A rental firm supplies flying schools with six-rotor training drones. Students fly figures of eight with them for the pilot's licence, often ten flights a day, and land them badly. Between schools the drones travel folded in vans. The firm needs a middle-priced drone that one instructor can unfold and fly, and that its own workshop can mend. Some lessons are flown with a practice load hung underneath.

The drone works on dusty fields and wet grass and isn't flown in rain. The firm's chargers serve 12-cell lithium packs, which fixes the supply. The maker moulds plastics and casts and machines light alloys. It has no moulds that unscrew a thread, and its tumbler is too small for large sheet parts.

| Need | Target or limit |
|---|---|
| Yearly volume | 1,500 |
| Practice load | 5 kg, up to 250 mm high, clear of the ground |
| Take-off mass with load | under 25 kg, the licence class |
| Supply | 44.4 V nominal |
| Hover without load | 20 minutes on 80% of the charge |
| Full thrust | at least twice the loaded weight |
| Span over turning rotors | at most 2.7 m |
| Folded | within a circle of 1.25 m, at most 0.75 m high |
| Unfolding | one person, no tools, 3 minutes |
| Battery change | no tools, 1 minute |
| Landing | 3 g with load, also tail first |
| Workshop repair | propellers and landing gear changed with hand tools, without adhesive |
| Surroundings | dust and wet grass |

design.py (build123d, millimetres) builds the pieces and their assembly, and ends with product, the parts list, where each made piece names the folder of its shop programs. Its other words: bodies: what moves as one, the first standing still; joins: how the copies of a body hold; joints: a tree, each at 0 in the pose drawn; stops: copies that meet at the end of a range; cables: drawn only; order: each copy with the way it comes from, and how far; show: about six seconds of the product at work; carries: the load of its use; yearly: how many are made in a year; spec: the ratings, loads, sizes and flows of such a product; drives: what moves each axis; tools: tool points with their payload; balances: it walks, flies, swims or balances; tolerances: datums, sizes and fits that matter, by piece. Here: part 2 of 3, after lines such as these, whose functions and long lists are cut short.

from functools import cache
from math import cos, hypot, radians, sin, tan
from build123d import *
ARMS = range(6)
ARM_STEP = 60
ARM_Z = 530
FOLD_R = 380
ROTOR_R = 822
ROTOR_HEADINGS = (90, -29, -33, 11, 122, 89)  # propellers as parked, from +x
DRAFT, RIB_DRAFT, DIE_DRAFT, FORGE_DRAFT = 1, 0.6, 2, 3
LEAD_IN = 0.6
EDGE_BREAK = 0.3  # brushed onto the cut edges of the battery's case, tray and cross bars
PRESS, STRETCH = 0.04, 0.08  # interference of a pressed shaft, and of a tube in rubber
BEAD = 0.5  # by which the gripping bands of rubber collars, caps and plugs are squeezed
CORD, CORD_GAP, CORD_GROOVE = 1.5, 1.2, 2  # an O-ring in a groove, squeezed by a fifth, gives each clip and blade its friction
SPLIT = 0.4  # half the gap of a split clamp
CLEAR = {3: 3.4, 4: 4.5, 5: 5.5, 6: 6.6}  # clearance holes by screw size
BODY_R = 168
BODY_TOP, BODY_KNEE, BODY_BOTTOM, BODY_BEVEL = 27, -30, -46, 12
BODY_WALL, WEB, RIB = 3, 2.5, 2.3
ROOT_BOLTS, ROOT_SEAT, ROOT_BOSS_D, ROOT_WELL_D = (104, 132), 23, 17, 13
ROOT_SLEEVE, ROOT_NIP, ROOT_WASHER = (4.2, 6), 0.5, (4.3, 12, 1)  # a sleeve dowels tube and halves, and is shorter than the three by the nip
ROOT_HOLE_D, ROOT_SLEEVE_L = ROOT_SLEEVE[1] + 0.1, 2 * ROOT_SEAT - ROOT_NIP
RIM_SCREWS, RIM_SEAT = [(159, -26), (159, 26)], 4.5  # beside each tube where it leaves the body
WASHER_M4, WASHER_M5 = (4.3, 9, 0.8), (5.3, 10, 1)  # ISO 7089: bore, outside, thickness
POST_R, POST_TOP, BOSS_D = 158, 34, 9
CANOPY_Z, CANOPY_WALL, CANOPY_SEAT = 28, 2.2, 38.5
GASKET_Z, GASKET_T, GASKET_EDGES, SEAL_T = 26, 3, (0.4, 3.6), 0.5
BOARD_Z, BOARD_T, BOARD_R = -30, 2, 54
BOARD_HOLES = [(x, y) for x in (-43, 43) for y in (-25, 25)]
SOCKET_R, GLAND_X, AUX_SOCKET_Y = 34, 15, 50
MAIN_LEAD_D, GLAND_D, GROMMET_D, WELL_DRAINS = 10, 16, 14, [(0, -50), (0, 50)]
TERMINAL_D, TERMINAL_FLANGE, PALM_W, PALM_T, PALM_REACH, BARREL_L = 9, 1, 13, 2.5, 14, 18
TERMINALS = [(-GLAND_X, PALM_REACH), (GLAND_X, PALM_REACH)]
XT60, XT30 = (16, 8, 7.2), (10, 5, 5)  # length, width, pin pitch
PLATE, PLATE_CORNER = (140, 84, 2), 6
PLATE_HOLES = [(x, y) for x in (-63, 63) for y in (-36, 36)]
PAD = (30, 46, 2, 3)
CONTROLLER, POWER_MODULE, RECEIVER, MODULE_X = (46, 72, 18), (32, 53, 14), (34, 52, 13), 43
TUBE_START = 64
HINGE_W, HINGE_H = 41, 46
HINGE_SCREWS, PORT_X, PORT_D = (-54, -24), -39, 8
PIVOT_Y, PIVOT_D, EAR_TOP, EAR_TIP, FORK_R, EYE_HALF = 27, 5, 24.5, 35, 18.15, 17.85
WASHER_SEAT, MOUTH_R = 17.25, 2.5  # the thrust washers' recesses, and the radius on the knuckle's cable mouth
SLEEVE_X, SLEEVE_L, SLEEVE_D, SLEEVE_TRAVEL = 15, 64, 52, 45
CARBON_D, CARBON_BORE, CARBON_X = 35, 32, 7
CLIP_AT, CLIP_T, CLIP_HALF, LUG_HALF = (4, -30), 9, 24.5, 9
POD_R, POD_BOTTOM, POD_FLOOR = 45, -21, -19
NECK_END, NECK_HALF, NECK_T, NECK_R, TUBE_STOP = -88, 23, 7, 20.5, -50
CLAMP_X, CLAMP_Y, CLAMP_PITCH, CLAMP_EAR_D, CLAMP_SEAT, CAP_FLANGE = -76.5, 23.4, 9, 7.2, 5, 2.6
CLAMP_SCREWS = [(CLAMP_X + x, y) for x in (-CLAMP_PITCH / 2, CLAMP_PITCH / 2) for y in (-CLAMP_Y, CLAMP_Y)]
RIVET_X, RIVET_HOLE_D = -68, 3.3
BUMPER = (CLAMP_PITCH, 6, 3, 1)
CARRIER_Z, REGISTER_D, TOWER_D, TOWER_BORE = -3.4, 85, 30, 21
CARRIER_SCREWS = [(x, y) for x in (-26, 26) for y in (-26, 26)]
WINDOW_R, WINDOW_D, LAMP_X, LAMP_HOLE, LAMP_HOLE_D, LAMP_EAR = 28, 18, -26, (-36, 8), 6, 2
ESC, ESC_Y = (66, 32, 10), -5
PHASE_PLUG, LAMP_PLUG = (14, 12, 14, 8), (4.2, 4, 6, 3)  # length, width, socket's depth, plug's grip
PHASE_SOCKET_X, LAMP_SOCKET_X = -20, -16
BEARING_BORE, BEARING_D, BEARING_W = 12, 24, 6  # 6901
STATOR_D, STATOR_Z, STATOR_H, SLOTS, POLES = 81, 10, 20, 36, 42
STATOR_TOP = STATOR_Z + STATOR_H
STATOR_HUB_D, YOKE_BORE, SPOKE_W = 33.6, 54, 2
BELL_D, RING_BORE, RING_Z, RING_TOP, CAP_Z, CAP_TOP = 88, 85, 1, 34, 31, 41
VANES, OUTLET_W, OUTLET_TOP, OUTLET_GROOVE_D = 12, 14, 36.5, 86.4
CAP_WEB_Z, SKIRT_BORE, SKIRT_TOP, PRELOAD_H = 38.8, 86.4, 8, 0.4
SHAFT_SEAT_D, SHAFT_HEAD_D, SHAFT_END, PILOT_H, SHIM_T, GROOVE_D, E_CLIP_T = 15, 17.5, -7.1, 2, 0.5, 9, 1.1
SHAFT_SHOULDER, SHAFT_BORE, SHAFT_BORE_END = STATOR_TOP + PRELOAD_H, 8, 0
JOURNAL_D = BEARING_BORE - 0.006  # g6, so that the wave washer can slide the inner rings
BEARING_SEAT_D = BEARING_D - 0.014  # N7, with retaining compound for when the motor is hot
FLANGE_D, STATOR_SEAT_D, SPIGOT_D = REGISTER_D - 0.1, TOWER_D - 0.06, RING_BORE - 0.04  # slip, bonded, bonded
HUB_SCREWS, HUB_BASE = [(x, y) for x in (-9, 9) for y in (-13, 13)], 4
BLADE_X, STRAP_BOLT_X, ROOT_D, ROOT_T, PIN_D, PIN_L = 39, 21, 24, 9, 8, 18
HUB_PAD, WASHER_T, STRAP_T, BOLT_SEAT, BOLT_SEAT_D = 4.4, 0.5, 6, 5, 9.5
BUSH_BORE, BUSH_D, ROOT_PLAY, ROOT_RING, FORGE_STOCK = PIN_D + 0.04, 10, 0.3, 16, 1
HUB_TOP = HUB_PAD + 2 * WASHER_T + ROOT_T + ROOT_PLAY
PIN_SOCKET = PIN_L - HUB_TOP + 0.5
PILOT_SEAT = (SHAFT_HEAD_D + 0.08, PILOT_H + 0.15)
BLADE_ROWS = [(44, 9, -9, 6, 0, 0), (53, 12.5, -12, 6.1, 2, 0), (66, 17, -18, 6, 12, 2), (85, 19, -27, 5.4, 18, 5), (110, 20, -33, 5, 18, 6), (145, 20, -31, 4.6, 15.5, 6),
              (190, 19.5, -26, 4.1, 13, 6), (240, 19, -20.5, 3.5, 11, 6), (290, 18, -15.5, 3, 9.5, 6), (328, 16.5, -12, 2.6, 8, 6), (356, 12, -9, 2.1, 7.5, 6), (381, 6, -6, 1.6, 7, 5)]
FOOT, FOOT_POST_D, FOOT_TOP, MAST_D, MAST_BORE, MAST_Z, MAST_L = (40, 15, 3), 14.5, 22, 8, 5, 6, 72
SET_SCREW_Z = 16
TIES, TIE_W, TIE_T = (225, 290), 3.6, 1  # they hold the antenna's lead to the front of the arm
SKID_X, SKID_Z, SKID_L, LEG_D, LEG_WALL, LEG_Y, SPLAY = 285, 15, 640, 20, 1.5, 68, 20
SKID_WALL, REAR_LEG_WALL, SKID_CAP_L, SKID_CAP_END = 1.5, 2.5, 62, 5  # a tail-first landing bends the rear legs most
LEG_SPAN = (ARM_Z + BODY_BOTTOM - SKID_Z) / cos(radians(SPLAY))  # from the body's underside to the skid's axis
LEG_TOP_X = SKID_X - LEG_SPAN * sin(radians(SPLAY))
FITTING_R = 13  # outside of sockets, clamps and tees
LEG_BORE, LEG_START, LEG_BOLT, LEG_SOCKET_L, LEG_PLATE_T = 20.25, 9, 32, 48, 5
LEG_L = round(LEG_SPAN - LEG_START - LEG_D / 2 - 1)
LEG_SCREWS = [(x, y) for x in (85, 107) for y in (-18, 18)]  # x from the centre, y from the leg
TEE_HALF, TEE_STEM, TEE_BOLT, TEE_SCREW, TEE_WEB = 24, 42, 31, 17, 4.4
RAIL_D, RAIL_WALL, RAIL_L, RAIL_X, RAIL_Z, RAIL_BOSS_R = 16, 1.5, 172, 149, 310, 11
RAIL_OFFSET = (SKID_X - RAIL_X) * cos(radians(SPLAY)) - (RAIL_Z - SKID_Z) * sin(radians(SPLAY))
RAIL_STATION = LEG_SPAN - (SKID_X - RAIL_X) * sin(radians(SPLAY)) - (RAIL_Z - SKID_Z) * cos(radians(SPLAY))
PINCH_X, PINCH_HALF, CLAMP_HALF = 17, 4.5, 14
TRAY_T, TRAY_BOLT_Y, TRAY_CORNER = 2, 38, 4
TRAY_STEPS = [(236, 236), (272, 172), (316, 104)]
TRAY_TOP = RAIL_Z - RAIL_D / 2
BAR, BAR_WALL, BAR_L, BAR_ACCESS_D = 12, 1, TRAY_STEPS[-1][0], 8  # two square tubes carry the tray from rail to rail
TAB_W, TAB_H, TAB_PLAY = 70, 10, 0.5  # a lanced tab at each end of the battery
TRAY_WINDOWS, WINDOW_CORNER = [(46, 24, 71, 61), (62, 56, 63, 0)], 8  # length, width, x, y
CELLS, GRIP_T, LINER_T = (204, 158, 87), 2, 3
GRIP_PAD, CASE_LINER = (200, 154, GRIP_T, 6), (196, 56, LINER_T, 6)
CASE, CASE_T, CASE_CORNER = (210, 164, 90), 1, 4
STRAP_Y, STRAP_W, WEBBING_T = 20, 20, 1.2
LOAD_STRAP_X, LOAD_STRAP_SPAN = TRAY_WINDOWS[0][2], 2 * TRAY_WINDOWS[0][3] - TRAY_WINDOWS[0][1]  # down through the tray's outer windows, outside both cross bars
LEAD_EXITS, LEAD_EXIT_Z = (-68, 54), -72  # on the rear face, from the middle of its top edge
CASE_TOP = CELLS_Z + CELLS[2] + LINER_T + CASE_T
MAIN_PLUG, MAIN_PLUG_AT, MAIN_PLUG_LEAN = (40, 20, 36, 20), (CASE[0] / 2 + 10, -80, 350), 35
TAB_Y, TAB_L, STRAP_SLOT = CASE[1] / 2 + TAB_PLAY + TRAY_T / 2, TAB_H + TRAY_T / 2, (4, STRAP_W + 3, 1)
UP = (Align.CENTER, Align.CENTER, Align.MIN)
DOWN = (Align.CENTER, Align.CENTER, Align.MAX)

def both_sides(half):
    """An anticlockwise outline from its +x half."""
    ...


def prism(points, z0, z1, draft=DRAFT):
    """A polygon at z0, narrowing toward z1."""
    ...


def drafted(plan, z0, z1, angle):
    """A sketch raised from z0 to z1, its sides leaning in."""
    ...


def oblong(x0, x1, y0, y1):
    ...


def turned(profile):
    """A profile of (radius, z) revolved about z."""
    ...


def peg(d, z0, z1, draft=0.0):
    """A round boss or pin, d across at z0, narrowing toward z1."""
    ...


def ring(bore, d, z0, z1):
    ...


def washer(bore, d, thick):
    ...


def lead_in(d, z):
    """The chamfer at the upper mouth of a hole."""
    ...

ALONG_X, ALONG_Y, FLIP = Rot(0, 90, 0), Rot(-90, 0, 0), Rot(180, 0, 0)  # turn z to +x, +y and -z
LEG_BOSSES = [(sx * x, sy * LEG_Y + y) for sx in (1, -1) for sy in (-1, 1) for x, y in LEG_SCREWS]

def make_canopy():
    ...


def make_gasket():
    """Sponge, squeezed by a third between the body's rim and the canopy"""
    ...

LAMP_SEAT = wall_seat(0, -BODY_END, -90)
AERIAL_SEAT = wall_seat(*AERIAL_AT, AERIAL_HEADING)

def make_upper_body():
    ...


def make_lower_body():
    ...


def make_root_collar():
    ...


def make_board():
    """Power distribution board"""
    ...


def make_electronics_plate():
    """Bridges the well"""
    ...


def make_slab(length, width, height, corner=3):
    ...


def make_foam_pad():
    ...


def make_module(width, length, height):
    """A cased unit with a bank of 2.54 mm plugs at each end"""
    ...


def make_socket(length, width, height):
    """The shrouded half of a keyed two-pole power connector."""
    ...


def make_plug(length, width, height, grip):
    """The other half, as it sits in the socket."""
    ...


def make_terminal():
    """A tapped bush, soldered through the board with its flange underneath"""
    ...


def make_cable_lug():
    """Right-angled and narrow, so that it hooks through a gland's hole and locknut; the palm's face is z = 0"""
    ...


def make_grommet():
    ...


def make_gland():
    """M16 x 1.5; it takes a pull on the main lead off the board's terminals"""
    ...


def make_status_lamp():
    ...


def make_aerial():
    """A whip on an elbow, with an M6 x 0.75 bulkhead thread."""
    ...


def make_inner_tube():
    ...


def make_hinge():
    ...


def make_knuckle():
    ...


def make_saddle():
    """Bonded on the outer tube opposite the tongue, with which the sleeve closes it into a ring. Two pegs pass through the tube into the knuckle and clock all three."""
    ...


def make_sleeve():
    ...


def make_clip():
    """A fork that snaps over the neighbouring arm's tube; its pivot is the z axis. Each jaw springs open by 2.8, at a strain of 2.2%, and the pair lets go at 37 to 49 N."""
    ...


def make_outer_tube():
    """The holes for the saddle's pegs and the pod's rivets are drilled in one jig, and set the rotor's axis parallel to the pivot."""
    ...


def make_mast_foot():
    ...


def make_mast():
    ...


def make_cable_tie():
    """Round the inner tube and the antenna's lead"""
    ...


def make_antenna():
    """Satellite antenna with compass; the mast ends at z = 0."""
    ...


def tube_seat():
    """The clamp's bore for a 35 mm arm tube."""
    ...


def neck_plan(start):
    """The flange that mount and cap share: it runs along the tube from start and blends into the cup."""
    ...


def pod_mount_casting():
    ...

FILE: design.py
def make_pod_mount():
    with BuildPart() as mount:
        add(pod_mount_casting())
        add(peg(REGISTER_D, CARRIER_Z, 0), mode=Mode.SUBTRACT)
        for d, places in ((CLEAR[3], CARRIER_SCREWS), (3, CLAMP_SCREWS), (LAMP_HOLE_D, [LAMP_HOLE]), (RIVET_HOLE_D, [(RIVET_X, 0)])):
            with Locations(*places):
                add(peg(d, 0, POD_BOTTOM), mode=Mode.SUBTRACT)
    return mount.part


def clamp_cap_casting():
    with BuildSketch() as ears:
        with Locations((CLAMP_X, 0)):
            Rectangle(CLAMP_PITCH, 2 * CLAMP_Y + 4.6)
            with GridLocations(CLAMP_PITCH, 0, 2, 1):
                SlotCenterToCenter(2 * CLAMP_Y, CLAMP_EAR_D, rotation=90)
        fillet([v for v in ears.vertices() if abs(v.X - CLAMP_X) < 3], 2)
    with BuildPart() as cap:
        add(ALONG_X * turned([(0, NECK_END), (NECK_R, NECK_END + 0.6), (NECK_R, -POD_R - 2), (0, -POD_R - 1)]))
        split(bisect_by=Plane.XY.offset(SPLIT), keep=Keep.TOP)
        with BuildSketch(Plane.XY.offset(SPLIT)):
            add(neck_plan(CLAMP_X))
            Circle(POD_R + 0.3, mode=Mode.SUBTRACT)
            Rectangle(76, 2 * POD_R, mode=Mode.SUBTRACT)
        extrude(amount=CAP_FLANGE, taper=3)
        add(drafted(ears.sketch, SPLIT, CLAMP_SEAT, DIE_DRAFT))
        add(tube_seat(), mode=Mode.SUBTRACT)
        with BuildSketch(Plane.XY.offset(NECK_R + 1).reverse()):
            with Locations((RIVET_X, 0)), GridLocations(18, 0, 2, 1):
                SlotOverall(17, 7, rotation=90)
        extrude(amount=7, taper=4, mode=Mode.SUBTRACT)
        with Locations(*CLAMP_SCREWS):
            add(peg(3.2, SPLIT, CLAMP_SEAT, -3), mode=Mode.SUBTRACT)
    return cap.part


def make_clamp_cap():
    with BuildPart() as cap:
        add(clamp_cap_casting())
        with Locations((RIVET_X, 0)):
            add(peg(RIVET_HOLE_D, 0, NECK_R + 1), mode=Mode.SUBTRACT)
    return cap.part


def make_blind_rivet():
    """ISO 15983, 3.2 x 8, as set: swollen to fill its holes."""
    r, grip = RIVET_HOLE_D / 2, NECK_R - CARBON_BORE / 2
    return turned([(0.9, 1), (2, 0.8), (3.2, 0.3), (3.2, 0), (r, 0), (r, -grip - 0.08), (2.3, -grip - 0.2), (2.3, -grip - 1.4), (1.5, -grip - 2.4), (0.9, -grip - 2.4)])


def make_shaft_cover():
    """Keeps the phase leads off the shaft's clip, and dust out of the lower bearing"""
    return turned([(0, -4.5), (10, -4.5), (10.3, 0), (14, 0), (14, -0.6), (10.9, -0.6), (10.6, -5.1), (0, -5.1)])


def make_pod_lamp():
    with BuildPart() as lamp:
        with BuildSketch():
            SlotOverall(61, 9, rotation=90)
            with Locations(*[(0, y) for x, y in CARRIER_SCREWS[:2]]):
                Circle(CLEAR[3] / 2, mode=Mode.SUBTRACT)
        extrude(amount=LAMP_EAR)
        with BuildSketch():
            with Locations((-3, 0)):
                RectangleRounded(22, 36, 6)
        extrude(amount=11, taper=10)
    return lamp.part


def carrier_core():
    step = CARRIER_Z + BEARING_W - 0.5
    return peg(BEARING_D - 0.8, CARRIER_Z - 0.5, step, 4) + peg(TOWER_BORE - 0.6, step, STATOR_TOP + 0.5, DIE_DRAFT)


def carrier_casting():
    """Stator carrier with 0.5 of stock on its register, underside, stator seat and bore"""
    with BuildPart() as carrier:
        add(turned([(0, CARRIER_Z - 0.5), (REGISTER_D / 2 + 0.5, CARRIER_Z - 0.5), (REGISTER_D / 2 + 0.35, -SPLIT), (18, -SPLIT), (16.5, 1.1), (16.2, STATOR_Z + 0.4),
                    (TOWER_D / 2 + 0.8, STATOR_Z + 0.4), (TOWER_D / 2 + 0.3, STATOR_TOP + 0.5), (0, STATOR_TOP + 0.5)]))
        add(carrier_core(), mode=Mode.SUBTRACT)
        with Locations(*CARRIER_SCREWS):
            add(peg(8, -SPLIT, 3, 3))
        with PolarLocations(WINDOW_R, 4):
            add(peg(WINDOW_D, CARRIER_Z - 0.5, 0, -5), mode=Mode.SUBTRACT)
    return carrier.part


def make_carrier():
    seat, bore, tower = BEARING_SEAT_D / 2, TOWER_BORE / 2, STATOR_SEAT_D / 2
    with BuildPart() as carrier:
        add(carrier_casting())
        add(turned([(seat + 0.3, CARRIER_Z), (FLANGE_D / 2 - 0.3, CARRIER_Z), (FLANGE_D / 2, CARRIER_Z + 0.3), (FLANGE_D / 2, STATOR_Z), (tower, STATOR_Z),
                    (tower, STATOR_TOP - 0.5), (tower - 0.5, STATOR_TOP), (seat + 0.3, STATOR_TOP), (seat, STATOR_TOP - 0.3), (seat, STATOR_TOP - BEARING_W),
                    (bore, STATOR_TOP - BEARING_W), (bore, CARRIER_Z + BEARING_W), (seat, CARRIER_Z + BEARING_W), (seat, CARRIER_Z + 0.3)]), mode=Mode.INTERSECT)
        with Locations(*CARRIER_SCREWS):
            add(peg(3, CARRIER_Z, 3), mode=Mode.SUBTRACT)
    return carrier.part


def make_stator_core():
    """36 teeth on a thin yoke; the cooling air rises between its six spokes"""
    with BuildPart() as core:
        with BuildSketch():
            Circle(STATOR_D / 2)
            with PolarLocations(STATOR_D / 2, SLOTS, 180 / SLOTS):
                Polygon((1, 0.7), (-1.5, 0.7), (-1.5, 2.1), (-11.5, 1.2), (-11.5, -1.2), (-1.5, -2.1), (-1.5, -0.7), (1, -0.7), align=None, mode=Mode.SUBTRACT)
            Circle(YOKE_BORE / 2, mode=Mode.SUBTRACT)
            Circle(STATOR_HUB_D / 2)
            with PolarLocations(0, 3):
                Rectangle(YOKE_BORE + 1, SPOKE_W)
        extrude(amount=STATOR_H)
        add(turned([(0, 0), (TOWER_D / 2 + 0.5, 0), (TOWER_D / 2, 0.5), (TOWER_D / 2, STATOR_H), (0, STATOR_H)]), mode=Mode.SUBTRACT)
    return core.part


def make_winding():
    """A coil round each tooth, two fifths of it copper, linked underneath by a ring of jumpers"""
    with BuildPart() as coil:
        with BuildSketch(Plane.YZ), Locations((0, STATOR_H / 2)):
            RectangleRounded(4.9, STATOR_H + 5, 2)
            Rectangle(2.9, STATOR_H, mode=Mode.SUBTRACT)
        extrude(amount=9.2)
    with BuildPart() as winding:
        add(ring(56, 60, -1.5, 0))
        with PolarLocations(29.2, SLOTS):
            add(coil.part)
    return winding.part


def make_magnets():
    """42 magnets in their spacer cage, which butts against the rotor cap's spigot"""
    with BuildPart() as magnets:
        add(ring(STATOR_D + 0.8, RING_BORE - 0.06, 0, CAP_Z - STATOR_Z))
        with PolarLocations(RING_BORE / 2, POLES, 180 / POLES):
            Box(6, 1, STATOR_H, align=UP, mode=Mode.SUBTRACT)
    return magnets.part


def make_rotor_ring():
    with BuildPart() as band:
        add(ring(RING_BORE, BELL_D, RING_Z, RING_TOP))
        chamfer(band.edges().filter_by(GeomType.CIRCLE).group_by(Axis.Z)[-1], 0.3)
        add(turned([(0, RING_Z), (SKIRT_BORE / 2, RING_Z), (SKIRT_BORE / 2, SKIRT_TOP), (RING_BORE / 2, STATOR_Z), (0, STATOR_Z)]), mode=Mode.SUBTRACT)
    return band.part


def rotor_cap_casting():
    """With 0.5 of stock on the top, rim, spigot and bore. Its vanes draw air up through pod and stator and throw it out under the rim; the pockets between them take the balancing putty."""
    r, bore = BELL_D / 2, SHAFT_SEAT_D / 2
    with BuildPart() as cap:
        add(turned([(bore - 0.3, CAP_Z - 0.5), (bore + 3.5, CAP_Z - 0.5), (bore + 4.5, 35), (19.5, 35), (21, CAP_WEB_Z), (38.5, CAP_WEB_Z), (40, 37), (40.4, CAP_Z - 0.5), (RING_BORE / 2 + 0.3, CAP_Z - 0.5),
                    (RING_BORE / 2 + 0.5, RING_TOP - 0.5), (r + 0.3, RING_TOP - 0.5), (r + 0.6, CAP_TOP + 0.5), (bore - 0.9, CAP_TOP + 0.5)]))
        with PolarLocations(0, VANES):
            add(prism(oblong(18, 41, -0.9, 0.9), CAP_WEB_Z + 0.5, RING_TOP, 3))
        with PolarLocations(0, VANES, 180 / VANES):
            add(prism(oblong(38, r + 2, -OUTLET_W / 2, OUTLET_W / 2), OUTLET_TOP, CAP_Z - 1, -4), mode=Mode.SUBTRACT)
    return cap.part


def make_rotor_cap():
    r, groove, spigot, bore = BELL_D / 2, OUTLET_GROOVE_D / 2, SPIGOT_D / 2, SHAFT_SEAT_D / 2
    with BuildPart() as cap:
        add(rotor_cap_casting())
        add(turned([(bore, CAP_Z + 0.5), (bore + 0.5, CAP_Z), (spigot - 0.4, CAP_Z), (spigot, CAP_Z + 0.4), (spigot, RING_TOP), (groove, RING_TOP), (groove, OUTLET_TOP), (r, OUTLET_TOP + 0.4),
                    (r, CAP_TOP - 1.5), (r - 4, CAP_TOP), (bore, CAP_TOP)]), mode=Mode.INTERSECT)
        with Locations(*HUB_SCREWS):
            add(peg(3, CAP_Z, CAP_TOP), mode=Mode.SUBTRACT)
    return cap.part


def make_shaft():
    """Its head takes the thrust from the rotor cap, and is shut in by the propeller hub, which it centres"""
    r, seat, head, top, groove = JOURNAL_D / 2, (SHAFT_SEAT_D + PRESS) / 2, SHAFT_HEAD_D / 2, CAP_TOP + PILOT_H, CARRIER_Z - SHIM_T
    return turned([(0, SHAFT_END), (r - 0.4, SHAFT_END), (r, SHAFT_END + 0.4), (r, groove - E_CLIP_T - 0.05), (GROOVE_D / 2, groove - E_CLIP_T - 0.05), (GROOVE_D / 2, groove), (r, groove),
                   (r, SHAFT_SHOULDER), (seat - 0.5, SHAFT_SHOULDER), (seat, SHAFT_SHOULDER + 0.5), (seat, CAP_TOP), (head, CAP_TOP), (head, top - 0.5), (head - 0.5, top),
                   (SHAFT_BORE / 2, top), (SHAFT_BORE / 2, SHAFT_BORE_END + SHAFT_BORE / 2 / tan(radians(59))), (0, SHAFT_BORE_END)])


def make_bearing_ring(bore, d, sealed_to=0.0):
    with BuildPart() as race:
        add(ring(bore, d, 0, BEARING_W))
        chamfer(race.edges().filter_by(GeomType.CIRCLE), 0.3)
        if sealed_to:
            add([peg(sealed_to, 0, 0.4), peg(sealed_to, BEARING_W, BEARING_W - 0.4)], mode=Mode.SUBTRACT)
    return race.part


def make_e_clip():
    with BuildPart() as clip:
        with BuildSketch():
            Circle(9.25)
            Circle(GROOVE_D / 2, mode=Mode.SUBTRACT)
            Polygon((0, -3.2), (10, -5.5), (10, 5.5), (0, 3.2), align=None, mode=Mode.SUBTRACT)
        extrude(amount=E_CLIP_T)
    return clip.part


# ---------------------------------------------------------------- Propellers

def dog_bone(waist):
    with BuildSketch() as plan:
        Rectangle(2 * BLADE_X, waist)
        with Locations((-BLADE_X, 0), (BLADE_X, 0)):
            Circle(ROOT_D / 2)
        fillet([v for v in plan.vertices() if abs(v.Y) > 1], 10)
    return plan.sketch


def hub_forging():
    """Two posts and a web on a plate with four ears; stock on the underside, the pads and the posts."""
    x, y = HUB_SCREWS[-1]
    with BuildSketch() as plate:
        add(dog_bone(18))
        Rectangle(2 * x, 2 * y + 1)
        with GridLocations(2 * x, 0, 2, 1):
            SlotCenterToCenter(2 * y, 9.5, rotation=90)
        fillet([v for v in plate.vertices() if abs(v.X) < 2 * x and abs(abs(v.Y) - y) > 0.1], 3)
    with BuildSketch() as posts:
        Rectangle(2 * STRAP_BOLT_X, 6)
        with GridLocations(2 * STRAP_BOLT_X, 0, 2, 1):
            SlotOverall(12.6, 11.4, rotation=90)
        fillet([v for v in posts.vertices() if abs(v.Y) > 2], 3)
    with BuildPart() as hub:
        add(drafted(plate.sketch, -FORGE_STOCK, HUB_BASE, FORGE_DRAFT))
        fillet(hub.edges().group_by(Axis.Z)[-1], 1)
        add(drafted(posts.sketch, HUB_BASE, HUB_TOP + FORGE_STOCK, FORGE_DRAFT))
        fillet(hub.edges().group_by(Axis.Z)[-1], 1)
        fillet(hub.faces().filter_by(Plane.XY).sort_by(Axis.Z)[1].inner_wires()[0].edges(), 1.2)
        with GridLocations(2 * BLADE_X, 0, 2, 1):
            add(peg(ROOT_D - 2.6, HUB_BASE, HUB_PAD + FORGE_STOCK, 30))
    return hub.part


def make_hub():
    with BuildPart() as hub:
        add(hub_forging())
        split(bisect_by=Plane.XY.offset(HUB_TOP), keep=Keep.BOTTOM)
        split(bisect_by=Plane.XY, keep=Keep.TOP)
        with GridLocations(2 * BLADE_X, 0, 2, 1):
            add([peg(ROOT_D - 1.5, HUB_PAD, HUB_TOP), peg(PIN_D - 0.02, 0, HUB_PAD), lead_in(PIN_D - 0.6, HUB_PAD)], mode=Mode.SUBTRACT)
        with GridLocations(2 * STRAP_BOLT_X, 0, 2, 1):
            add(peg(5, 0, HUB_TOP), mode=Mode.SUBTRACT)
        with Locations(*HUB_SCREWS):
            add(peg(CLEAR[3], 0, HUB_BASE), mode=Mode.SUBTRACT)
        add(peg(PILOT_SEAT[0], 0, PILOT_SEAT[1]), mode=Mode.SUBTRACT)
    return hub.part


def strap_forging():
    """With stock on the underside."""
    with BuildPart() as strap:
        add(drafted(dog_bone(18), -FORGE_STOCK, STRAP_T - 2, FORGE_DRAFT))
        fillet(strap.edges().group_by(Axis.Z)[-1], 1)
        with BuildSketch(Plane.XY.offset(STRAP_T - 2)):
            SlotCenterToCenter(2 * BLADE_X, 14)
        extrude(amount=2, taper=20)
        fillet(strap.edges().group_by(Axis.Z)[-1], 1)
        fillet(strap.faces().filter_by(Plane.XY).sort_by(Axis.Z)[1].inner_wires()[0].edges(), 1)
    return strap.part


def make_strap():
    """It fits closely over both pins and ties one blade's pull to the other's."""
    with BuildPart() as strap:
        add(strap_forging())
        split(bisect_by=Plane.XY, keep=Keep.TOP)
        with GridLocations(2 * STRAP_BOLT_X, 0, 2, 1):
            add([peg(CLEAR[5], 0, BOLT_SEAT), peg(BOLT_SEAT_D, BOLT_SEAT, STRAP_T)], mode=Mode.SUBTRACT)
        with GridLocations(2 * BLADE_X, 0, 2, 1):
            add([peg(BUSH_BORE, 0, PIN_SOCKET), FLIP * lead_in(BUSH_BORE - 0.6, 0)], mode=Mode.SUBTRACT)
    return strap.part


def make_blade_pin():
    with BuildPart() as pin:
        Cylinder(PIN_D / 2, PIN_L, align=UP)
        chamfer(pin.edges().filter_by(GeomType.CIRCLE), 0.8)
    return pin.part


def aerofoil(radius, lead, trail, thick, pitch, camber, hand):
    """A cambered section with a 0.8 trailing edge; hand is 1 for an anticlockwise rotor."""
    shape = [(1, 0), (0.8, 0.42), (0.55, 0.83), (0.3, 1), (0.12, 0.82), (0.03, 0.42)]  # along the chord, share of the thickness

    def point(u, rise):
        y = lead + (trail - lead) * u
        arch = camber / 100 * (lead - trail) * 4 * u * (1 - u)
        return radius - BLADE_X, hand * y, y * tan(radians(pitch)) + arch + rise

    upper = [point(u, 0.4 + (thick / 2 - 0.4) * t) for u, t in shape]
    lower = [point(u, -0.4 - (thick / 2 - 0.4) * t) for u, t in reversed(shape)]
    knots = [-u ** 0.5 for u, t in shape] + [0] + [u ** 0.5 for u, t in reversed(shape)]
    curve = Edge.make_spline([Vector(p) for p in (*upper, point(0, 0), *lower)], parameters=knots)
    return Face(Wire([curve, Edge.make_line(lower[-1], upper[0])]))


def make_blade(hand):
    groove = ROOT_RING + CORD - CORD_GROOVE, ROOT_RING + CORD + CORD_GROOVE
    with BuildPart() as blade:
        loft([aerofoil(*row, hand) for row in BLADE_ROWS])
        with BuildSketch(Plane.XZ):
            with BuildLine():
                Polyline((0.6 - ROOT_D / 2, ROOT_T / 2), (0, ROOT_T / 2), (0, -ROOT_T / 2), (0.6 - ROOT_D / 2, -ROOT_T / 2))
                ThreePointArc((0.6 - ROOT_D / 2, -ROOT_T / 2), (-ROOT_D / 2, 0), (0.6 - ROOT_D / 2, ROOT_T / 2))
            make_face()
        revolve(axis=Axis.Z)
        Cylinder(BUSH_D / 2 + 0.025, ROOT_T, mode=Mode.SUBTRACT)
        add(ring(*groove, ROOT_T / 2 + ROOT_PLAY - CORD_GAP, ROOT_T / 2), mode=Mode.SUBTRACT)
        add(ring(*groove, -ROOT_T / 2, 2.2 - ROOT_T / 2), mode=Mode.SUBTRACT)  # it evens the wall, and holds grease
    return blade.part


def make_blade_ccw():
    return make_blade(1)


def make_blade_cw():
    return make_blade(-1)


# ---------------------------------------------------------------- Undercarriage

LEG_PLATE = Rot(0, -SPLAY, 0)  # the leg socket's face on the body, in the socket's own frame (z along the leg)


def leg_socket_moulding():
    with BuildPart() as socket:
        with BuildSketch(Plane.XY.offset(-16)):
            with Locations((-10.5, 0)):
                RectangleRounded(51, 50, 6)
        extrude(amount=30, taper=DRAFT)
        split(bisect_by=Plane(LEG_PLATE).offset(LEG_PLATE_T), keep=Keep.BOTTOM)
        add(peg(2 * FITTING_R - 0.4, LEG_SOCKET_L, -8, -RIB_DRAFT))
        gusset = prism(oblong(-30, 0, -1.8, 1.8), -12, 30, RIB_DRAFT)
        add(gusset.split(Plane((-12, 0, 24), z_dir=(-5, 0, 3)), Keep.BOTTOM))
        split(bisect_by=Plane(LEG_PLATE), keep=Keep.TOP)
        add([peg(LEG_D - 0.2, LEG_SOCKET_L, LEG_START, RIB_DRAFT), peg(LEG_D - 3, LEG_START, -8, RIB_DRAFT)], mode=Mode.SUBTRACT)
    return socket.part


def make_leg_socket():
    bore = LEG_BORE / 2
    with BuildPart() as socket:
        add(leg_socket_moulding())
        add(turned([(0, LEG_START - bore / tan(radians(59))), (bore, LEG_START), (bore, LEG_SOCKET_L - LEAD_IN),
                    (bore + LEAD_IN, LEG_SOCKET_L), (0, LEG_SOCKET_L)]), mode=Mode.SUBTRACT)
        add(Pos(0, 0, LEG_BOLT) * ALONG_Y * peg(4.2, -15, 15), mode=Mode.SUBTRACT)
        with Locations(*[LEG_PLATE * Pos(x - LEG_TOP_X, y) for x, y in LEG_SCREWS]):
            add(peg(CLEAR[4], -1, LEG_PLATE_T + 1), mode=Mode.SUBTRACT)
    return socket.part


def drilled_tube(d, wall, length, holes):
    """A tube along z with cross holes (diameter, z, angle from x)."""
    with BuildPart() as tube:
        add(ring(d - 2 * wall, d, 0, length))
        for size, z, angle in holes:
            add(Pos(0, 0, z) * Rot(0, 0, angle) * ALONG_X * peg(size, -d, d), mode=Mode.SUBTRACT)
    return tube.part


LEG_HOLES = [(4.2, LEG_BOLT - LEG_START, 90), (3.2, LEG_SPAN - TEE_BOLT - LEG_START, 0)]
SKID_HOLES = [(3.2, SKID_L / 2 + y, -SPLAY) for y in (-LEG_Y, LEG_Y)]
RAIL_HOLES = [(4.2, RAIL_L / 2 + y, 90) for y in (-TRAY_BOLT_Y, TRAY_BOLT_Y)] + [(3.2, RAIL_L / 2 + y, 90 - SPLAY) for y in (-LEG_Y, LEG_Y)]


def make_leg():
    return drilled_tube(LEG_D, LEG_WALL, LEG_L, LEG_HOLES)


def make_rear_leg():
    return drilled_tube(LEG_D, REAR_LEG_WALL, LEG_L, LEG_HOLES)


def make_skid():
    return drilled_tube(LEG_D, SKID_WALL, SKID_L, SKID_HOLES)


def make_rail():
    return drilled_tube(RAIL_D, RAIL_WALL, RAIL_L, RAIL_HOLES)


def tee_troughs():
    return [ALONG_X * peg(LEG_D, -TEE_HALF - 5, TEE_HALF + 5), ALONG_Y * turned([(0, 8), (6, 8), (LEG_D / 2, 10.5), (LEG_D / 2, TEE_STEM + 5), (0, TEE_STEM + 5)])]


def make_tee_half():
    """Two of these clamp a skid (along x) to a leg (along y)."""
    with BuildPart() as tee:
        add(ALONG_X * turned([(0, -TEE_HALF - 0.4), (FITTING_R, -TEE_HALF), (FITTING_R, TEE_HALF), (0, TEE_HALF + 0.4)]))
        add(ALONG_Y * turned([(0, 0), (FITTING_R - 0.3, 0), (FITTING_R - 0.3, TEE_STEM), (0, TEE_STEM + 0.4)]))
        with BuildSketch() as web:
            Polygon(*both_sides([(TEE_HALF - 1.5, 0), (TEE_HALF - 1.5, TEE_SCREW + 3), (8, TEE_STEM - 6)]), align=None)
            fillet(web.vertices().group_by(Axis.Y)[1], 5)
        extrude(amount=TEE_WEB, taper=2)
        with Locations((0, 0), (0, TEE_BOLT)):
            add(peg(8, FITTING_R + 0.5, 5, -2))
        split(bisect_by=Plane.XY.offset(SPLIT), keep=Keep.TOP)
        add(tee_troughs(), mode=Mode.SUBTRACT)
        with Locations((-TEE_SCREW, TEE_SCREW), (TEE_SCREW, TEE_SCREW), (0, 0), (0, TEE_BOLT)):
            add(peg(3.2, 0, FITTING_R + 1, -RIB_DRAFT), mode=Mode.SUBTRACT)
    return tee.part


def rail_seat():
    return Pos(-RAIL_OFFSET, 0) * ALONG_Y * peg(RAIL_D + 0.2, -CLAMP_HALF, CLAMP_HALF, -0.5)


def rail_clamp_moulding():
    """A slit collar on the leg (along z) with an eye for the rail (along y)."""
    with BuildPart() as clamp:
        add(peg(2 * FITTING_R + 0.4, 0, CLAMP_HALF, DRAFT))
        add([prism(oblong(0, PINCH_X + 5, -PINCH_HALF, PINCH_HALF), 0, 6, RIB_DRAFT), prism(oblong(-RAIL_OFFSET, 0, -2.2, 2.2), 0, RAIL_BOSS_R - 1)])
        add([peg(LEG_D, 0, CLAMP_HALF, -0.5), prism(oblong(0, 30, -0.8, 0.8), 0, CLAMP_HALF, -RIB_DRAFT)], mode=Mode.SUBTRACT)
        mirror(about=Plane.XY)
        add(Pos(-RAIL_OFFSET, 0) * ALONG_Y * turned([(0, -12.4), (RAIL_BOSS_R, -12), (RAIL_BOSS_R, 12), (0, 12.4)]))
        add(rail_seat(), mode=Mode.SUBTRACT)
    return clamp.part


def make_rail_clamp():
    with BuildPart() as clamp:
        add(rail_clamp_moulding())
        add([Pos(PINCH_X, 0) * ALONG_Y * peg(3.2, -6, 6), Pos(-RAIL_OFFSET, 0) * peg(3.2, -CLAMP_HALF, CLAMP_HALF)], mode=Mode.SUBTRACT)
    return clamp.part


def make_skid_cap():
    """The inner end of its bore is 5 percent under the skid's size"""
    bore, grip = (LEG_D - STRETCH) / 2, LEG_D / 2 - BEAD
    with BuildPart() as cap:
        add(turned([(0, 0), (SKID_Z, 0), (SKID_Z, SKID_CAP_L - 8), (LEG_D / 2 + 2, SKID_CAP_L), (0, SKID_CAP_L)]))
        fillet(cap.edges().group_by(Axis.Z)[0], 5)
        add(turned([(0, SKID_CAP_END), (grip, SKID_CAP_END), (grip, 27), (bore, 30), (bore, SKID_CAP_L - LEAD_IN), (bore + LEAD_IN, SKID_CAP_L), (0, SKID_CAP_L)]), mode=Mode.SUBTRACT)
    return cap.part


def vents(rows, chevrons):
    """Cooling slots: rows (y, x of the outermost, count) of upright slots on both sides, and chevrons (y, angle) between them."""
    with BuildSketch() as pattern:
        for side in (1, -1):
            for y, x, count in rows:
                with Locations(*[(side * (x - 9 * i), y) for i in range(count)]):
                    SlotOverall(22, 4, rotation=90)
            for y, angle in chevrons:
                with Locations((side * 28, y)):
                    SlotOverall(38, 4, rotation=-side * angle)
    return pattern.sketch

def make_tray():
    with BuildPart() as tray:
        with BuildSketch() as plan:
            for size in TRAY_STEPS:
                Rectangle(*size)
            fillet(plan.vertices(), TRAY_CORNER)
            with GridLocations(2 * RAIL_X, 2 * TRAY_BOLT_Y, 2, 2):
                Circle(CLEAR[4] / 2, mode=Mode.SUBTRACT)
            with GridLocations(CASE[0] + STRAP_SLOT[0], 2 * STRAP_Y, 2, 2):
                RectangleRounded(*STRAP_SLOT, mode=Mode.SUBTRACT)
            with GridLocations(0, 2 * TAB_Y - TAB_L, 1, 2):
                Rectangle(TAB_W, TAB_L, mode=Mode.SUBTRACT)
            for length, width, x, y in TRAY_WINDOWS:
                with GridLocations(2 * x, 2 * y, 2, 2 if y else 1):
                    RectangleRounded(length, width, WINDOW_CORNER, mode=Mode.SUBTRACT)
        extrude(amount=TRAY_T)
        chamfer(tray.faces().filter_by(Plane.XY).edges(), EDGE_BREAK)
        with BuildSketch(Plane.YZ) as tab:
            Polygon(*oblong(TAB_Y - TRAY_T / 2, TAB_Y + TRAY_T / 2, 0, TRAY_T + TAB_H), align=None)
            fillet(tab.vertices().sort_by_distance((0, 0, 0))[0], TRAY_T / 2)
            mirror(about=Plane.YZ)
        extrude(amount=TAB_W / 2, both=True)
        chamfer(tray.edges().group_by(Axis.Z)[-1], EDGE_BREAK)
    return tray.part


def make_cross_bar():
    with BuildPart() as bar:
        with BuildSketch(Plane.YZ):
            RectangleRounded(BAR, BAR, 1.5 * BAR_WALL)
            offset(amount=-BAR_WALL, mode=Mode.SUBTRACT)
        extrude(amount=BAR_L)
        chamfer(bar.faces().filter_by(Plane.YZ).edges(), EDGE_BREAK)
        with Locations((BAR_L / 2, 0)), GridLocations(2 * RAIL_X, 0, 2, 1):
            Cylinder(CLEAR[4] / 2, BAR, mode=Mode.SUBTRACT)
            Cylinder(BAR_ACCESS_D / 2, BAR, align=DOWN, mode=Mode.SUBTRACT)  # the bolt's head passes up to the top wall
    return bar.part


def make_grip_pad():
    """The load's straps lie in its two slots, clear of the battery."""
    with BuildPart() as pad:
        add(make_slab(*GRIP_PAD))
        with Locations((-LOAD_STRAP_X, 0), (LOAD_STRAP_X, 0)):
            Box(STRAP_W + 2, LOAD_STRAP_SPAN + 6, GRIP_T, align=UP, mode=Mode.SUBTRACT)
    return pad.part


def make_case_liner():
    """Keeps the cells off the case, and leaves an air way under its vents."""
    return make_slab(*CASE_LINER)


def case_top_vents():
    return vents([(y, 88, 3) for y in (-58, 58)], [(s * y, s * 30) for s in (1, -1) for y in (43, 53, 63)])


def case_face_vents():
    """In the front and rear faces; y is measured down from the case's top."""
    with BuildSketch() as pattern:
        add(vents([(-22, 94, 5), (-68, 96, 2)], [(y, 50) for y in (-24, -39, -54, -69)]))
        with Locations((0, -24)):
            SlotOverall(22, 4, rotation=90)
        with Locations((0, -62)):
            Circle(2.5)
    return pattern.sketch


def lead_slots():
    """In the rear face, open at its lower edge: the case slides down into the grommets on the pack's leads."""
    with BuildSketch() as slots:
        for x in LEAD_EXITS:
            SlotCenterPoint((x, -CASE[2]), (x, LEAD_EXIT_Z), GROMMET_D)
    return slots.sketch


def make_battery_case():
    """A folded cover; its top face is z = 0."""
    length, width, height = CASE
    with BuildPart() as case:
        for plane, span, run in ((Plane.XZ, length, width), (Plane.YZ, width, length)):
            with BuildSketch(plane):
                with Locations((0, -height)):
                    RectangleRounded(span, 2 * height, 2 * CASE_T)
                    RectangleRounded(span - 2 * CASE_T, 2 * (height - CASE_T), CASE_T, mode=Mode.SUBTRACT)
                    Rectangle(span, height, align=(Align.CENTER, Align.MAX), mode=Mode.SUBTRACT)
            extrude(amount=run / 2 - 3 * CASE_T, both=True)
        fillet([edge for edge in case.edges().group_by(Axis.Z)[0] if edge.length < 2 * CASE_T], CASE_CORNER)
        extrude(case_top_vents(), -CASE_T, mode=Mode.SUBTRACT)
        extrude(Plane.XZ * case_face_vents(), width, both=True, mode=Mode.SUBTRACT)
        extrude(Plane.XZ * lead_slots(), width, dir=(0, -1, 0), mode=Mode.SUBTRACT)
        cut = case.faces().filter_by(lambda face: face.area < length * CASE_T)
        chamfer(cut.edges() & (case.faces() - cut).edges(), EDGE_BREAK)
    return case.part


def make_load_strap():
    """Shown without a load, pulled tight round tray and cross bars; the bars' underside is z = 0."""
    height = BAR + TRAY_T
    with BuildPart() as strap:
        with BuildSketch(Plane.YZ):
            with Locations((0, height / 2)):
                RectangleRounded(LOAD_STRAP_SPAN + 2 * WEBBING_T, height + 2 * WEBBING_T, WEBBING_T)
                Rectangle(LOAD_STRAP_SPAN, height, mode=Mode.SUBTRACT)
        extrude(amount=STRAP_W / 2, both=True)
    return strap.part


def make_battery_strap():
    height = CASE_TOP - TRAY_TOP + TRAY_T
    with BuildPart() as strap:
        with BuildSketch(Plane.XZ):
            with Locations((0, height / 2)):
                RectangleRounded(CASE[0] + 2 * WEBBING_T, height + 2 * WEBBING_T, WEBBING_T)
                Rectangle(CASE[0], height, mode=Mode.SUBTRACT)
        extrude(amount=STRAP_W / 2, both=True)
    return strap.part


# ---------------------------------------------------------------- Standard parts

@cache
def make_screw(d, length):
    """ISO 4762"""
    head, key = {3: (5.5, 2.5), 4: (7, 3), 5: (8.5, 4)}[d]
    with BuildPart() as screw:
        Cylinder(head / 2, d, align=UP)
        Cylinder(d / 2, length, align=DOWN)
        with BuildSketch(Plane.XY.offset(d)):
            RegularPolygon(key / 2, 6, major_radius=False)
        extrude(amount=-0.55 * d, mode=Mode.SUBTRACT)
    return screw.part


def make_button_screw(d, length):
    """ISO 7380"""
    head, key = {3: (5.7, 2), 6: (10.5, 4)}[d]
    with BuildPart() as screw:
        add(turned([(0, -length), (d / 2, -length), (d / 2, 0), (head / 2, 0), (head / 2, 0.08 * d), (0.42 * head, 0.3 * d), (0.43 * d, 0.55 * d), (0, 0.55 * d)]))
        with BuildSketch(Plane.XY.offset(0.55 * d)):
            RegularPolygon(key / 2, 6, major_radius=False)
        extrude(amount=-0.36 * d, mode=Mode.SUBTRACT)
    return screw.part


@cache
def make_nut(d):
    """ISO 10511; M5 is the taller nut of ISO 7040, M6 the thin nut of ISO 4035, M16 a gland's locknut."""
    flats, height, overall = {3: (5.5, 2.4, 4), 4: (7, 3.2, 5), 5: (8, 4.7, 6.2), 6: (10, 3.2, 3.2), 16: (20, 5, 5)}[d]
    with BuildPart() as nut:
        with BuildSketch():
            RegularPolygon(flats / 2, 6, major_radius=False)
        extrude(amount=height)
        Cylinder(0.45 * flats, overall, align=UP)
        Cylinder(d / 2, overall, align=UP, mode=Mode.SUBTRACT)
    return nut.part


def make_insert(d, length):
    return ring(d, d + 1, -length, 0)


def make_o_ring(bore):
    with BuildPart() as o_ring:
        Torus((bore + CORD) / 2, CORD / 2)
    return o_ring.part


def make_blanking_plug(hole, head):
    return turned([(0, -6), (hole / 2 - 0.5, -6), (hole / 2, -5), (hole / 2, 0), (head / 2, 0), (head / 2 - 0.5, 1.2), (0, 1.6)])


# ---------------------------------------------------------------- Places

BODY = Pos(0, 0, ARM_Z)
ARM = [BODY * Rot(0, 0, ARM_STEP * k) for k in ARMS]
FOLD = [arm * Pos(FOLD_R, 0) for arm in ARM]
POD = [arm * Pos(ROTOR_R, 0) for arm in ARM]
ROTOR = [POD[k] * Rot(0, 0, ROTOR_HEADINGS[k] - ARM_STEP * k) for k in ARMS]
HUB = [rotor * Pos(0, 0, CAP_TOP) for rotor in ROTOR]
BLADE_PINS = [[hub * Rot(0, 0, a) * Pos(BLADE_X, 0) for a in (0, 180)] for hub in HUB]
BLADE_Z = HUB_PAD + WASHER_T + ROOT_T / 2
BOARD_TOP = Pos(0, 0, BOARD_Z + BOARD_T)
ARM_SOCKETS = [arm * BOARD_TOP * Pos(SOCKET_R, 0) * Rot(0, 0, -90) for arm in ARM]  # the bevelled end of an XT60 or XT30 is its minus pole, and stands on the board's ground pad
AUX_SOCKET = BODY * BOARD_TOP * Pos(0, AUX_SOCKET_Y) * Rot(0, 0, 180)
MAIN_TERMINALS = [BODY * Pos(x, y, BOARD_Z) for x, y in TERMINALS]
ROOTS = [arm * Pos(x, 0) for arm in ARM for x in ROOT_BOLTS]
RIMS = [arm * Pos(x, y) for arm in ARM for x, y in RIM_SCREWS]
PHASE_SOCKET = Pos(PHASE_SOCKET_X, ESC_Y + (ESC[1] + PHASE_PLUG[0]) / 2, POD_FLOOR + PHASE_PLUG[1] / 2) * ALONG_X * Rot(0, 0, 90)
LAMP_SOCKET = Pos(LAMP_SOCKET_X, LAMP_HOLE[1], POD_FLOOR + ESC[2] + LAMP_PLUG[1] / 2) * Rot(0, -90, 90)
BUMPER_SEAT = Pos(CLAMP_X, CLAMP_Y + CLAMP_EAR_D / 2, -SPLIT) * Rot(-90 - DIE_DRAFT, 0, 0) * Pos(0, NECK_T / 2)
BATTERY_SOCKET = Pos(MAIN_PLUG_AT) * Rot(-MAIN_PLUG_LEAN, 0, 90)
DECK = BODY * Pos(0, 0, BODY_TOP + PLATE[2])
MODULES = DECK * Pos(0, 0, PAD[2])
MAST_FOOT = FOLD[0] * Pos(PORT_X, 0, HINGE_H / 2)
SIDES = [Rot(0, 0, 0), Rot(0, 0, 180)]
LEGS = [side * Pos(LEG_TOP_X, y, ARM_Z + BODY_BOTTOM) * Rot(0, -SPLAY, 0) * FLIP for side in SIDES for y in (-LEG_Y, LEG_Y)]  # z down the leg, x outward
RAIL_CLAMPS = [leg * Pos(0, 0, RAIL_STATION) for leg in LEGS]
TEES = [leg * Pos(0, 0, LEG_SPAN) * ALONG_X * Rot(0, 0, -90) for leg in LEGS]
TRAY_BOLTS = [Pos(x, y, RAIL_Z) for x in (RAIL_X, -RAIL_X) for y in (-TRAY_BOLT_Y, TRAY_BOLT_Y)]
SKID_ENDS = [side * Pos(SKID_X, 0, SKID_Z) * Rot(a, 0, 0) * Pos(0, 0, -SKID_L / 2 - SKID_CAP_END) for side in SIDES for a in (90, -90)]
# Eight screws round each hinge; on arm 1 the mast foot's screws take the place of the top two.
FACES = (0, 90, 180, 270)
HINGE_SEATS = [(k, FOLD[k] * Pos(x, 0) * Rot(a, 0, 0) * Pos(0, 0, (HINGE_W if a % 180 else HINGE_H) / 2)) for k in ARMS for a in FACES for x in HINGE_SCREWS if k or a]
RAIL_ENDS = [side * Pos(RAIL_X, 0, RAIL_Z) * Rot(a, 0, 0) * Pos(0, 0, RAIL_L / 2) for side in SIDES for a in (90, -90)]

if __name__ == "__main__":
    collar, inner_tube, hinge, knuckle, sleeve, clip, outer_tube = make_root_collar(), make_inner_tube(), make_hinge(), make_knuckle(), make_sleeve(), make_clip(), make_outer_tube()
    mount, clamp_cap, carrier, core, winding, magnets = make_pod_mount(), make_clamp_cap(), make_carrier(), make_stator_core(), make_winding(), make_magnets()
    rotor_ring, rotor_cap, shaft, hub, strap, blade_cw, blade_ccw = make_rotor_ring(), make_rotor_cap(), make_shaft(), make_hub(), make_strap(), make_blade_cw(), make_blade_ccw()
    leg_socket, leg, rear_leg, skid, rail, tee_half, rail_clamp, skid_cap = make_leg_socket(), make_leg(), make_rear_leg(), make_skid(), make_rail(), make_tee_half(), make_rail_clamp(), make_skid_cap()
    esc, pod_lamp, e_clip, shim, port_plug = make_slab(*ESC), make_pod_lamp(), make_e_clip(), ring(12.1, 18, -SHIM_T, 0), make_blanking_plug(PORT_D + BEAD, 12)
    rail_plug, root_sleeve, rivet, bumper, shaft_cover = make_blanking_plug(RAIL_D - 2 * RAIL_WALL + BEAD, RAIL_D), washer(*ROOT_SLEEVE, ROOT_SLEEVE_L), make_blind_rivet(), make_slab(*BUMPER), make_shaft_cover()
    saddle, gland, gland_nut, sealing_washer, clip_ring, blade_ring = make_saddle(), make_gland(), make_nut(GLAND_D), washer(3.2, 7, SEAL_T), make_o_ring(3), make_o_ring(ROOT_RING)
    inner_race, outer_race, preload_washer = make_bearing_ring(BEARING_BORE, 15.8), make_bearing_ring(15.9, BEARING_D, 20.6), washer(12.1, 15.6, PRELOAD_H)
    blade_pin, blade_bush, blade_washer = make_blade_pin(), washer(BUSH_BORE, BUSH_D, ROOT_T), washer(PIN_D + 0.2, ROOT_D - 3, WASHER_T)
    root_washer, washer_m4, washer_m5, terminal, cable_lug = washer(*ROOT_WASHER), washer(*WASHER_M4), washer(*WASHER_M5), make_terminal(), make_cable_lug()
    insert_m3, insert_m4, grommet, foam_pad, battery_strap, load_strap = make_insert(3, 6), make_insert(4, 8), make_grommet(), make_foam_pad(), make_battery_strap(), make_load_strap()
    arm_socket, arm_plug, canopy_screw, cable_tie, cross_bar = make_socket(*XT60[:2], 14), make_plug(*XT60[:2], 14, 8), make_button_screw(3, 10), make_cable_tie(), make_cross_bar()
    phase_socket, phase_plug, lamp_socket, lamp_plug = make_socket(*PHASE_PLUG[:3]), make_plug(*PHASE_PLUG), make_socket(*LAMP_PLUG[:3]), make_plug(*LAMP_PLUG)
    bearing_seats = (CARRIER_Z, STATOR_TOP - BEARING_W)

    assembly = Compound(children=[
        BODY * make_lower_body(),  # Lower body-1
        BODY * make_upper_body(),  # Upper body-1
        BODY * make_canopy(),  # Canopy-1
        BODY * Pos(0, 0, GASKET_Z) * make_gasket(),  # Gasket-1
        *[arm * Pos(POST_R, 0, POST_TOP) * insert_m3 for arm in ARM],  # Canopy insert
        *[arm * Pos(POST_R, 0, CANOPY_SEAT) * sealing_washer for arm in ARM],  # Sealing washer
        *[arm * Pos(POST_R, 0, CANOPY_SEAT + SEAL_T) * canopy_screw for arm in ARM],  # Canopy screw
        BODY * LAMP_SEAT * make_status_lamp(),  # Status lamp-1
        BODY * AERIAL_SEAT * make_aerial(),  # Aerial-1
        BODY * AERIAL_SEAT * Pos(0, 0, -2.75) * FLIP * make_nut(6),  # Aerial nut-1
        BODY * Pos(0, 0, BOARD_Z) * make_board(),  # Distribution board-1
        *[BODY * Pos(x, y, BOARD_Z) * insert_m3 for x, y in BOARD_HOLES],  # Board insert
        *[BODY * BOARD_TOP * Pos(x, y) * make_screw(3, 8) for x, y in BOARD_HOLES],  # Board screw
        *[place * arm_socket for place in ARM_SOCKETS],  # Arm socket
        *[place * arm_plug for place in ARM_SOCKETS],  # Arm plug
        AUX_SOCKET * make_socket(*XT30[:2], 10),  # Module socket-1
        AUX_SOCKET * make_plug(*XT30[:2], 10, 6),  # Module plug-1
        *[place * terminal for place in MAIN_TERMINALS],  # Main terminal
        *[place * Pos(0, 0, -TERMINAL_FLANGE) * cable_lug for place in MAIN_TERMINALS],  # Cable lug
        *[place * Pos(0, 0, -TERMINAL_FLANGE - PALM_T) * FLIP * make_button_screw(6, 10) for place in MAIN_TERMINALS],  # Terminal screw
        *[BODY * Pos(x, 0, BODY_BOTTOM) * FLIP * gland for x in (-GLAND_X, GLAND_X)],  # Cable gland
        *[BODY * Pos(x, 0, BODY_BOTTOM + WEB) * gland_nut for x in (-GLAND_X, GLAND_X)],  # Gland nut
        BODY * Pos(0, 0, BODY_TOP) * make_electronics_plate(),  # Electronics plate-1
        *[BODY * Pos(x, y, BODY_TOP) * insert_m3 for x, y in PLATE_HOLES],  # Plate insert
        *[DECK * Pos(x, y) * make_screw(3, 8) for x, y in PLATE_HOLES],  # Plate screw
        *[DECK * Pos(x, 0) * foam_pad for x in (0, MODULE_X, -MODULE_X)],  # Foam pad
        MODULES * make_module(*CONTROLLER),  # Flight controller-1
        MODULES * Pos(MODULE_X, 0) * make_module(*POWER_MODULE),  # Power module-1
        MODULES * Pos(-MODULE_X, 0) * make_module(*RECEIVER),  # Receiver-1

        *[arm * Pos(TUBE_START, 0) * inner_tube for arm in ARM],  # Inner tube
        *[root * Pos(0, 0, ROOT_SEAT - ROOT_SLEEVE_L) * root_sleeve for root in ROOTS],  # Root sleeve
        *[root * Rot(a, 0, 0) * Pos(0, 0, ROOT_SEAT) * root_washer for a in (0, 180) for root in ROOTS],  # Root washer
        *[root * Pos(0, 0, ROOT_SEAT + ROOT_WASHER[2]) * make_screw(4, 55) for root in ROOTS],  # Root bolt
        *[root * FLIP * Pos(0, 0, ROOT_SEAT + ROOT_WASHER[2]) * make_nut(4) for root in ROOTS],  # Root nut
        *[rim * insert_m4 for rim in RIMS],  # Rim insert
        *[rim * Pos(0, 0, RIM_SEAT) * washer_m4 for rim in RIMS],  # Rim washer
        *[rim * Pos(0, 0, RIM_SEAT + WASHER_M4[2]) * make_screw(4, 14) for rim in RIMS],  # Rim screw
        *[arm * Pos(BODY_R, 0) * ALONG_X * collar for arm in ARM],  # Root collar
        *[fold * hinge for fold in FOLD],  # Hinge
        *[seat * make_screw(3, 5) for k, seat in HINGE_SEATS],  # Hinge screw
        *[fold * Pos(PORT_X, 0, HINGE_H / 2) * port_plug for fold in FOLD[1:]],  # Port plug
        *[fold * Pos(*CLIP_AT, LUG_HALF - CORD_GAP / 2) * clip_ring for fold in FOLD],  # Clip O-ring
        *[fold * Pos(CLIP_AT) * clip for fold in FOLD],  # Clip
        *[fold * Pos(*CLIP_AT, CLIP_HALF + 0.5) * make_screw(3, 55) for fold in FOLD],  # Clip bolt
        *[fold * Pos(*CLIP_AT, -CLIP_HALF - 0.5) * FLIP * make_nut(3) for fold in FOLD],  # Clip nut
        *[fold * knuckle for fold in FOLD],  # Knuckle
        *[fold * Pos(0, PIVOT_Y) * Rot(a, 0, 0) * Pos(0, 0, WASHER_SEAT) * washer_m5 for fold in FOLD for a in (0, 180)],  # Thrust washer
        *[fold * Pos(0, PIVOT_Y) * Rot(a, 0, 0) * Pos(0, 0, EAR_TOP) * washer_m5 for fold in FOLD for a in (0, 180)],  # Pivot washer
        *[fold * Pos(0, PIVOT_Y, EAR_TOP + WASHER_M5[2]) * make_screw(5, 60) for fold in FOLD],  # Pivot bolt
        *[fold * Pos(0, PIVOT_Y, -EAR_TOP - WASHER_M5[2]) * FLIP * make_nut(5) for fold in FOLD],  # Pivot nut
        *[fold * Pos(CARBON_X, 0) * ALONG_X * outer_tube for fold in FOLD],  # Outer tube
        *[fold * ALONG_Y * saddle for fold in FOLD],  # Lock saddle
        *[fold * Pos(SLEEVE_X, 0) * ALONG_X * sleeve for fold in FOLD],  # Lock sleeve
        MAST_FOOT * make_mast_foot(),  # Mast foot-1
        *[MAST_FOOT * Pos(x - PORT_X, 0, FOOT[2]) * make_screw(3, 8) for x in HINGE_SCREWS],  # Foot screw
        MAST_FOOT * Pos(0, 0, MAST_Z) * make_mast(),  # Mast-1
        MAST_FOOT * Pos(0, MAST_D / 2 + 3, SET_SCREW_Z) * ALONG_Y * peg(3, 0, -3),  # Mast set screw-1
        MAST_FOOT * Pos(0, 0, MAST_Z + MAST_L) * make_antenna(),  # Satellite antenna-1
        *[ARM[0] * Pos(x, 0) * cable_tie for x in TIES],  # Cable tie

        *[pod * mount for pod in POD],  # Pod mount
        *[pod * clamp_cap for pod in POD],  # Clamp cap
        *[pod * Pos(x, y, CLAMP_SEAT) * make_screw(3, 12) for pod in POD for x, y in CLAMP_SCREWS],  # Clamp screw
        *[pod * Rot(a, 0, 0) * Pos(RIVET_X, 0, NECK_R) * rivet for pod in POD for a in (0, 180)],  # Pod rivet
        *[pod * BUMPER_SEAT * bumper for pod in POD],  # Bumper
        *[pod * Pos(0, ESC_Y, POD_FLOOR) * esc for pod in POD],  # Speed controller
        *[pod * PHASE_SOCKET * phase_socket for pod in POD],  # Phase socket
        *[pod * PHASE_SOCKET * phase_plug for pod in POD],  # Phase plug
        *[pod * LAMP_SOCKET * lamp_socket for pod in POD],  # Lamp socket
        *[pod * LAMP_SOCKET * lamp_plug for pod in POD],  # Lamp plug
        *[pod * Pos(LAMP_X, 0, POD_BOTTOM) * FLIP * pod_lamp for pod in POD],  # Navigation lamp
        *[pod * carrier for pod in POD],  # Stator carrier
        *[pod * Pos(x, y, POD_BOTTOM - LAMP_EAR * (x == LAMP_X)) * FLIP * make_screw(3, 25) for pod in POD for x, y in CARRIER_SCREWS],  # Carrier screw
        *[pod * Pos(0, 0, STATOR_Z) * core for pod in POD],  # Stator
        *[pod * Pos(0, 0, STATOR_Z) * winding for pod in POD],  # Winding
        *[pod * Pos(0, 0, z) * outer_race for pod in POD for z in bearing_seats],  # Bearing outer ring
        *[pod * Pos(0, 0, z) * inner_race for pod in POD for z in bearing_seats],  # Bearing inner ring
        *[pod * Pos(0, 0, CARRIER_Z) * shaft_cover for pod in POD],  # Shaft cover
        *[rotor * Pos(0, 0, STATOR_TOP) * preload_washer for rotor in ROTOR],  # Wave washer
        *[rotor * shaft for rotor in ROTOR],  # Shaft
        *[rotor * Pos(0, 0, CARRIER_Z) * shim for rotor in ROTOR],  # Shim
        *[rotor * Pos(0, 0, CARRIER_Z - SHIM_T - E_CLIP_T) * e_clip for rotor in ROTOR],  # Shaft clip
        *[rotor * rotor_ring for rotor in ROTOR],  # Rotor ring
        *[rotor * Pos(0, 0, STATOR_Z) * magnets for rotor in ROTOR],  # Rotor magnets
        *[rotor * rotor_cap for rotor in ROTOR],  # Rotor cap
        *[place * hub for place in HUB],  # Propeller hub
        *[place * Pos(x, y, HUB_BASE) * make_screw(3, 10) for place in HUB for x, y in HUB_SCREWS],  # Hub screw
        *[pin * blade_pin for pins in BLADE_PINS for pin in pins],  # Blade pin
        *[pin * Pos(0, 0, HUB_TOP - WASHER_T - CORD_GAP / 2) * blade_ring for pins in BLADE_PINS for pin in pins],  # Blade O-ring
        *[pin * Pos(0, 0, HUB_PAD + WASHER_T) * blade_bush for pins in BLADE_PINS for pin in pins],  # Blade bush
        *[pin * Pos(0, 0, z) * blade_washer for pins in BLADE_PINS for z in (HUB_PAD, HUB_TOP - WASHER_T) for pin in pins],  # Blade washer
        *[pin * Pos(0, 0, BLADE_Z) * blade_cw for pins in BLADE_PINS[0::2] for pin in pins],  # Propeller blade CW
        *[pin * Pos(0, 0, BLADE_Z) * blade_ccw for pins in BLADE_PINS[1::2] for pin in pins],  # Propeller blade CCW
        *[place * Pos(0, 0, HUB_TOP) * strap for place in HUB],  # Hub strap
        *[place * Pos(x, 0, HUB_TOP + BOLT_SEAT) * make_screw(5, 16) for place in HUB for x in (-STRAP_BOLT_X, STRAP_BOLT_X)],  # Strap bolt

        *[place * leg_socket for place in LEGS],  # Leg socket
        *[BODY * Pos(x, y, BODY_BOTTOM) * FLIP * insert_m4 for x, y in LEG_BOSSES],  # Leg insert
        *[BODY * Pos(x, y, BODY_BOTTOM - LEG_PLATE_T) * FLIP * make_screw(4, 12) for x, y in LEG_BOSSES],  # Socket screw
        *[place * Pos(0, 0, LEG_START) * leg for place in LEGS[1:3]],  # Leg
        *[place * Pos(0, 0, LEG_START) * rear_leg for place in LEGS[0::3]],  # Rear leg
        *[place * Pos(0, FITTING_R, LEG_BOLT) * ALONG_Y * make_screw(4, 35) for place in LEGS],  # Leg bolt
        *[place * Pos(0, -FITTING_R, LEG_BOLT) * ALONG_Y * FLIP * make_nut(4) for place in LEGS],  # Leg nut
        *[place * rail_clamp for place in RAIL_CLAMPS],  # Rail clamp
        *[place * Pos(PINCH_X, PINCH_HALF) * ALONG_Y * make_screw(3, 16) for place in RAIL_CLAMPS],  # Pinch screw
        *[place * Pos(PINCH_X, -PINCH_HALF) * ALONG_Y * FLIP * make_nut(3) for place in RAIL_CLAMPS],  # Pinch nut
        *[side * Pos(RAIL_X, -RAIL_L / 2, RAIL_Z) * ALONG_Y * rail for side in SIDES],  # Rail
        *[place * Pos(-RAIL_OFFSET, 0, -RAIL_BOSS_R) * FLIP * make_screw(3, 30) for place in RAIL_CLAMPS],  # Rail bolt
        *[place * Pos(-RAIL_OFFSET, 0, RAIL_BOSS_R) * make_nut(3) for place in RAIL_CLAMPS],  # Rail nut
        *[end * rail_plug for end in RAIL_ENDS],  # Rail plug
        *[tee * Rot(0, a, 0) * tee_half for tee in TEES for a in (0, 180)],  # Tee half
        *[tee * Pos(x, TEE_SCREW, TEE_WEB) * make_screw(3, 16) for tee in TEES for x in (-TEE_SCREW, TEE_SCREW)],  # Tee screw
        *[tee * Pos(x, TEE_SCREW, -TEE_WEB) * FLIP * make_nut(3) for tee in TEES for x in (-TEE_SCREW, TEE_SCREW)],  # Tee nut
        *[tee * Pos(0, y, FITTING_R + 0.5) * make_screw(3, 35) for tee in TEES for y in (0, TEE_BOLT)],  # Foot bolt
        *[tee * Pos(0, y, -FITTING_R - 0.5) * FLIP * make_nut(3) for tee in TEES for y in (0, TEE_BOLT)],  # Foot nut
        *[side * Pos(SKID_X, -SKID_L / 2, SKID_Z) * ALONG_Y * skid for side in SIDES],  # Skid
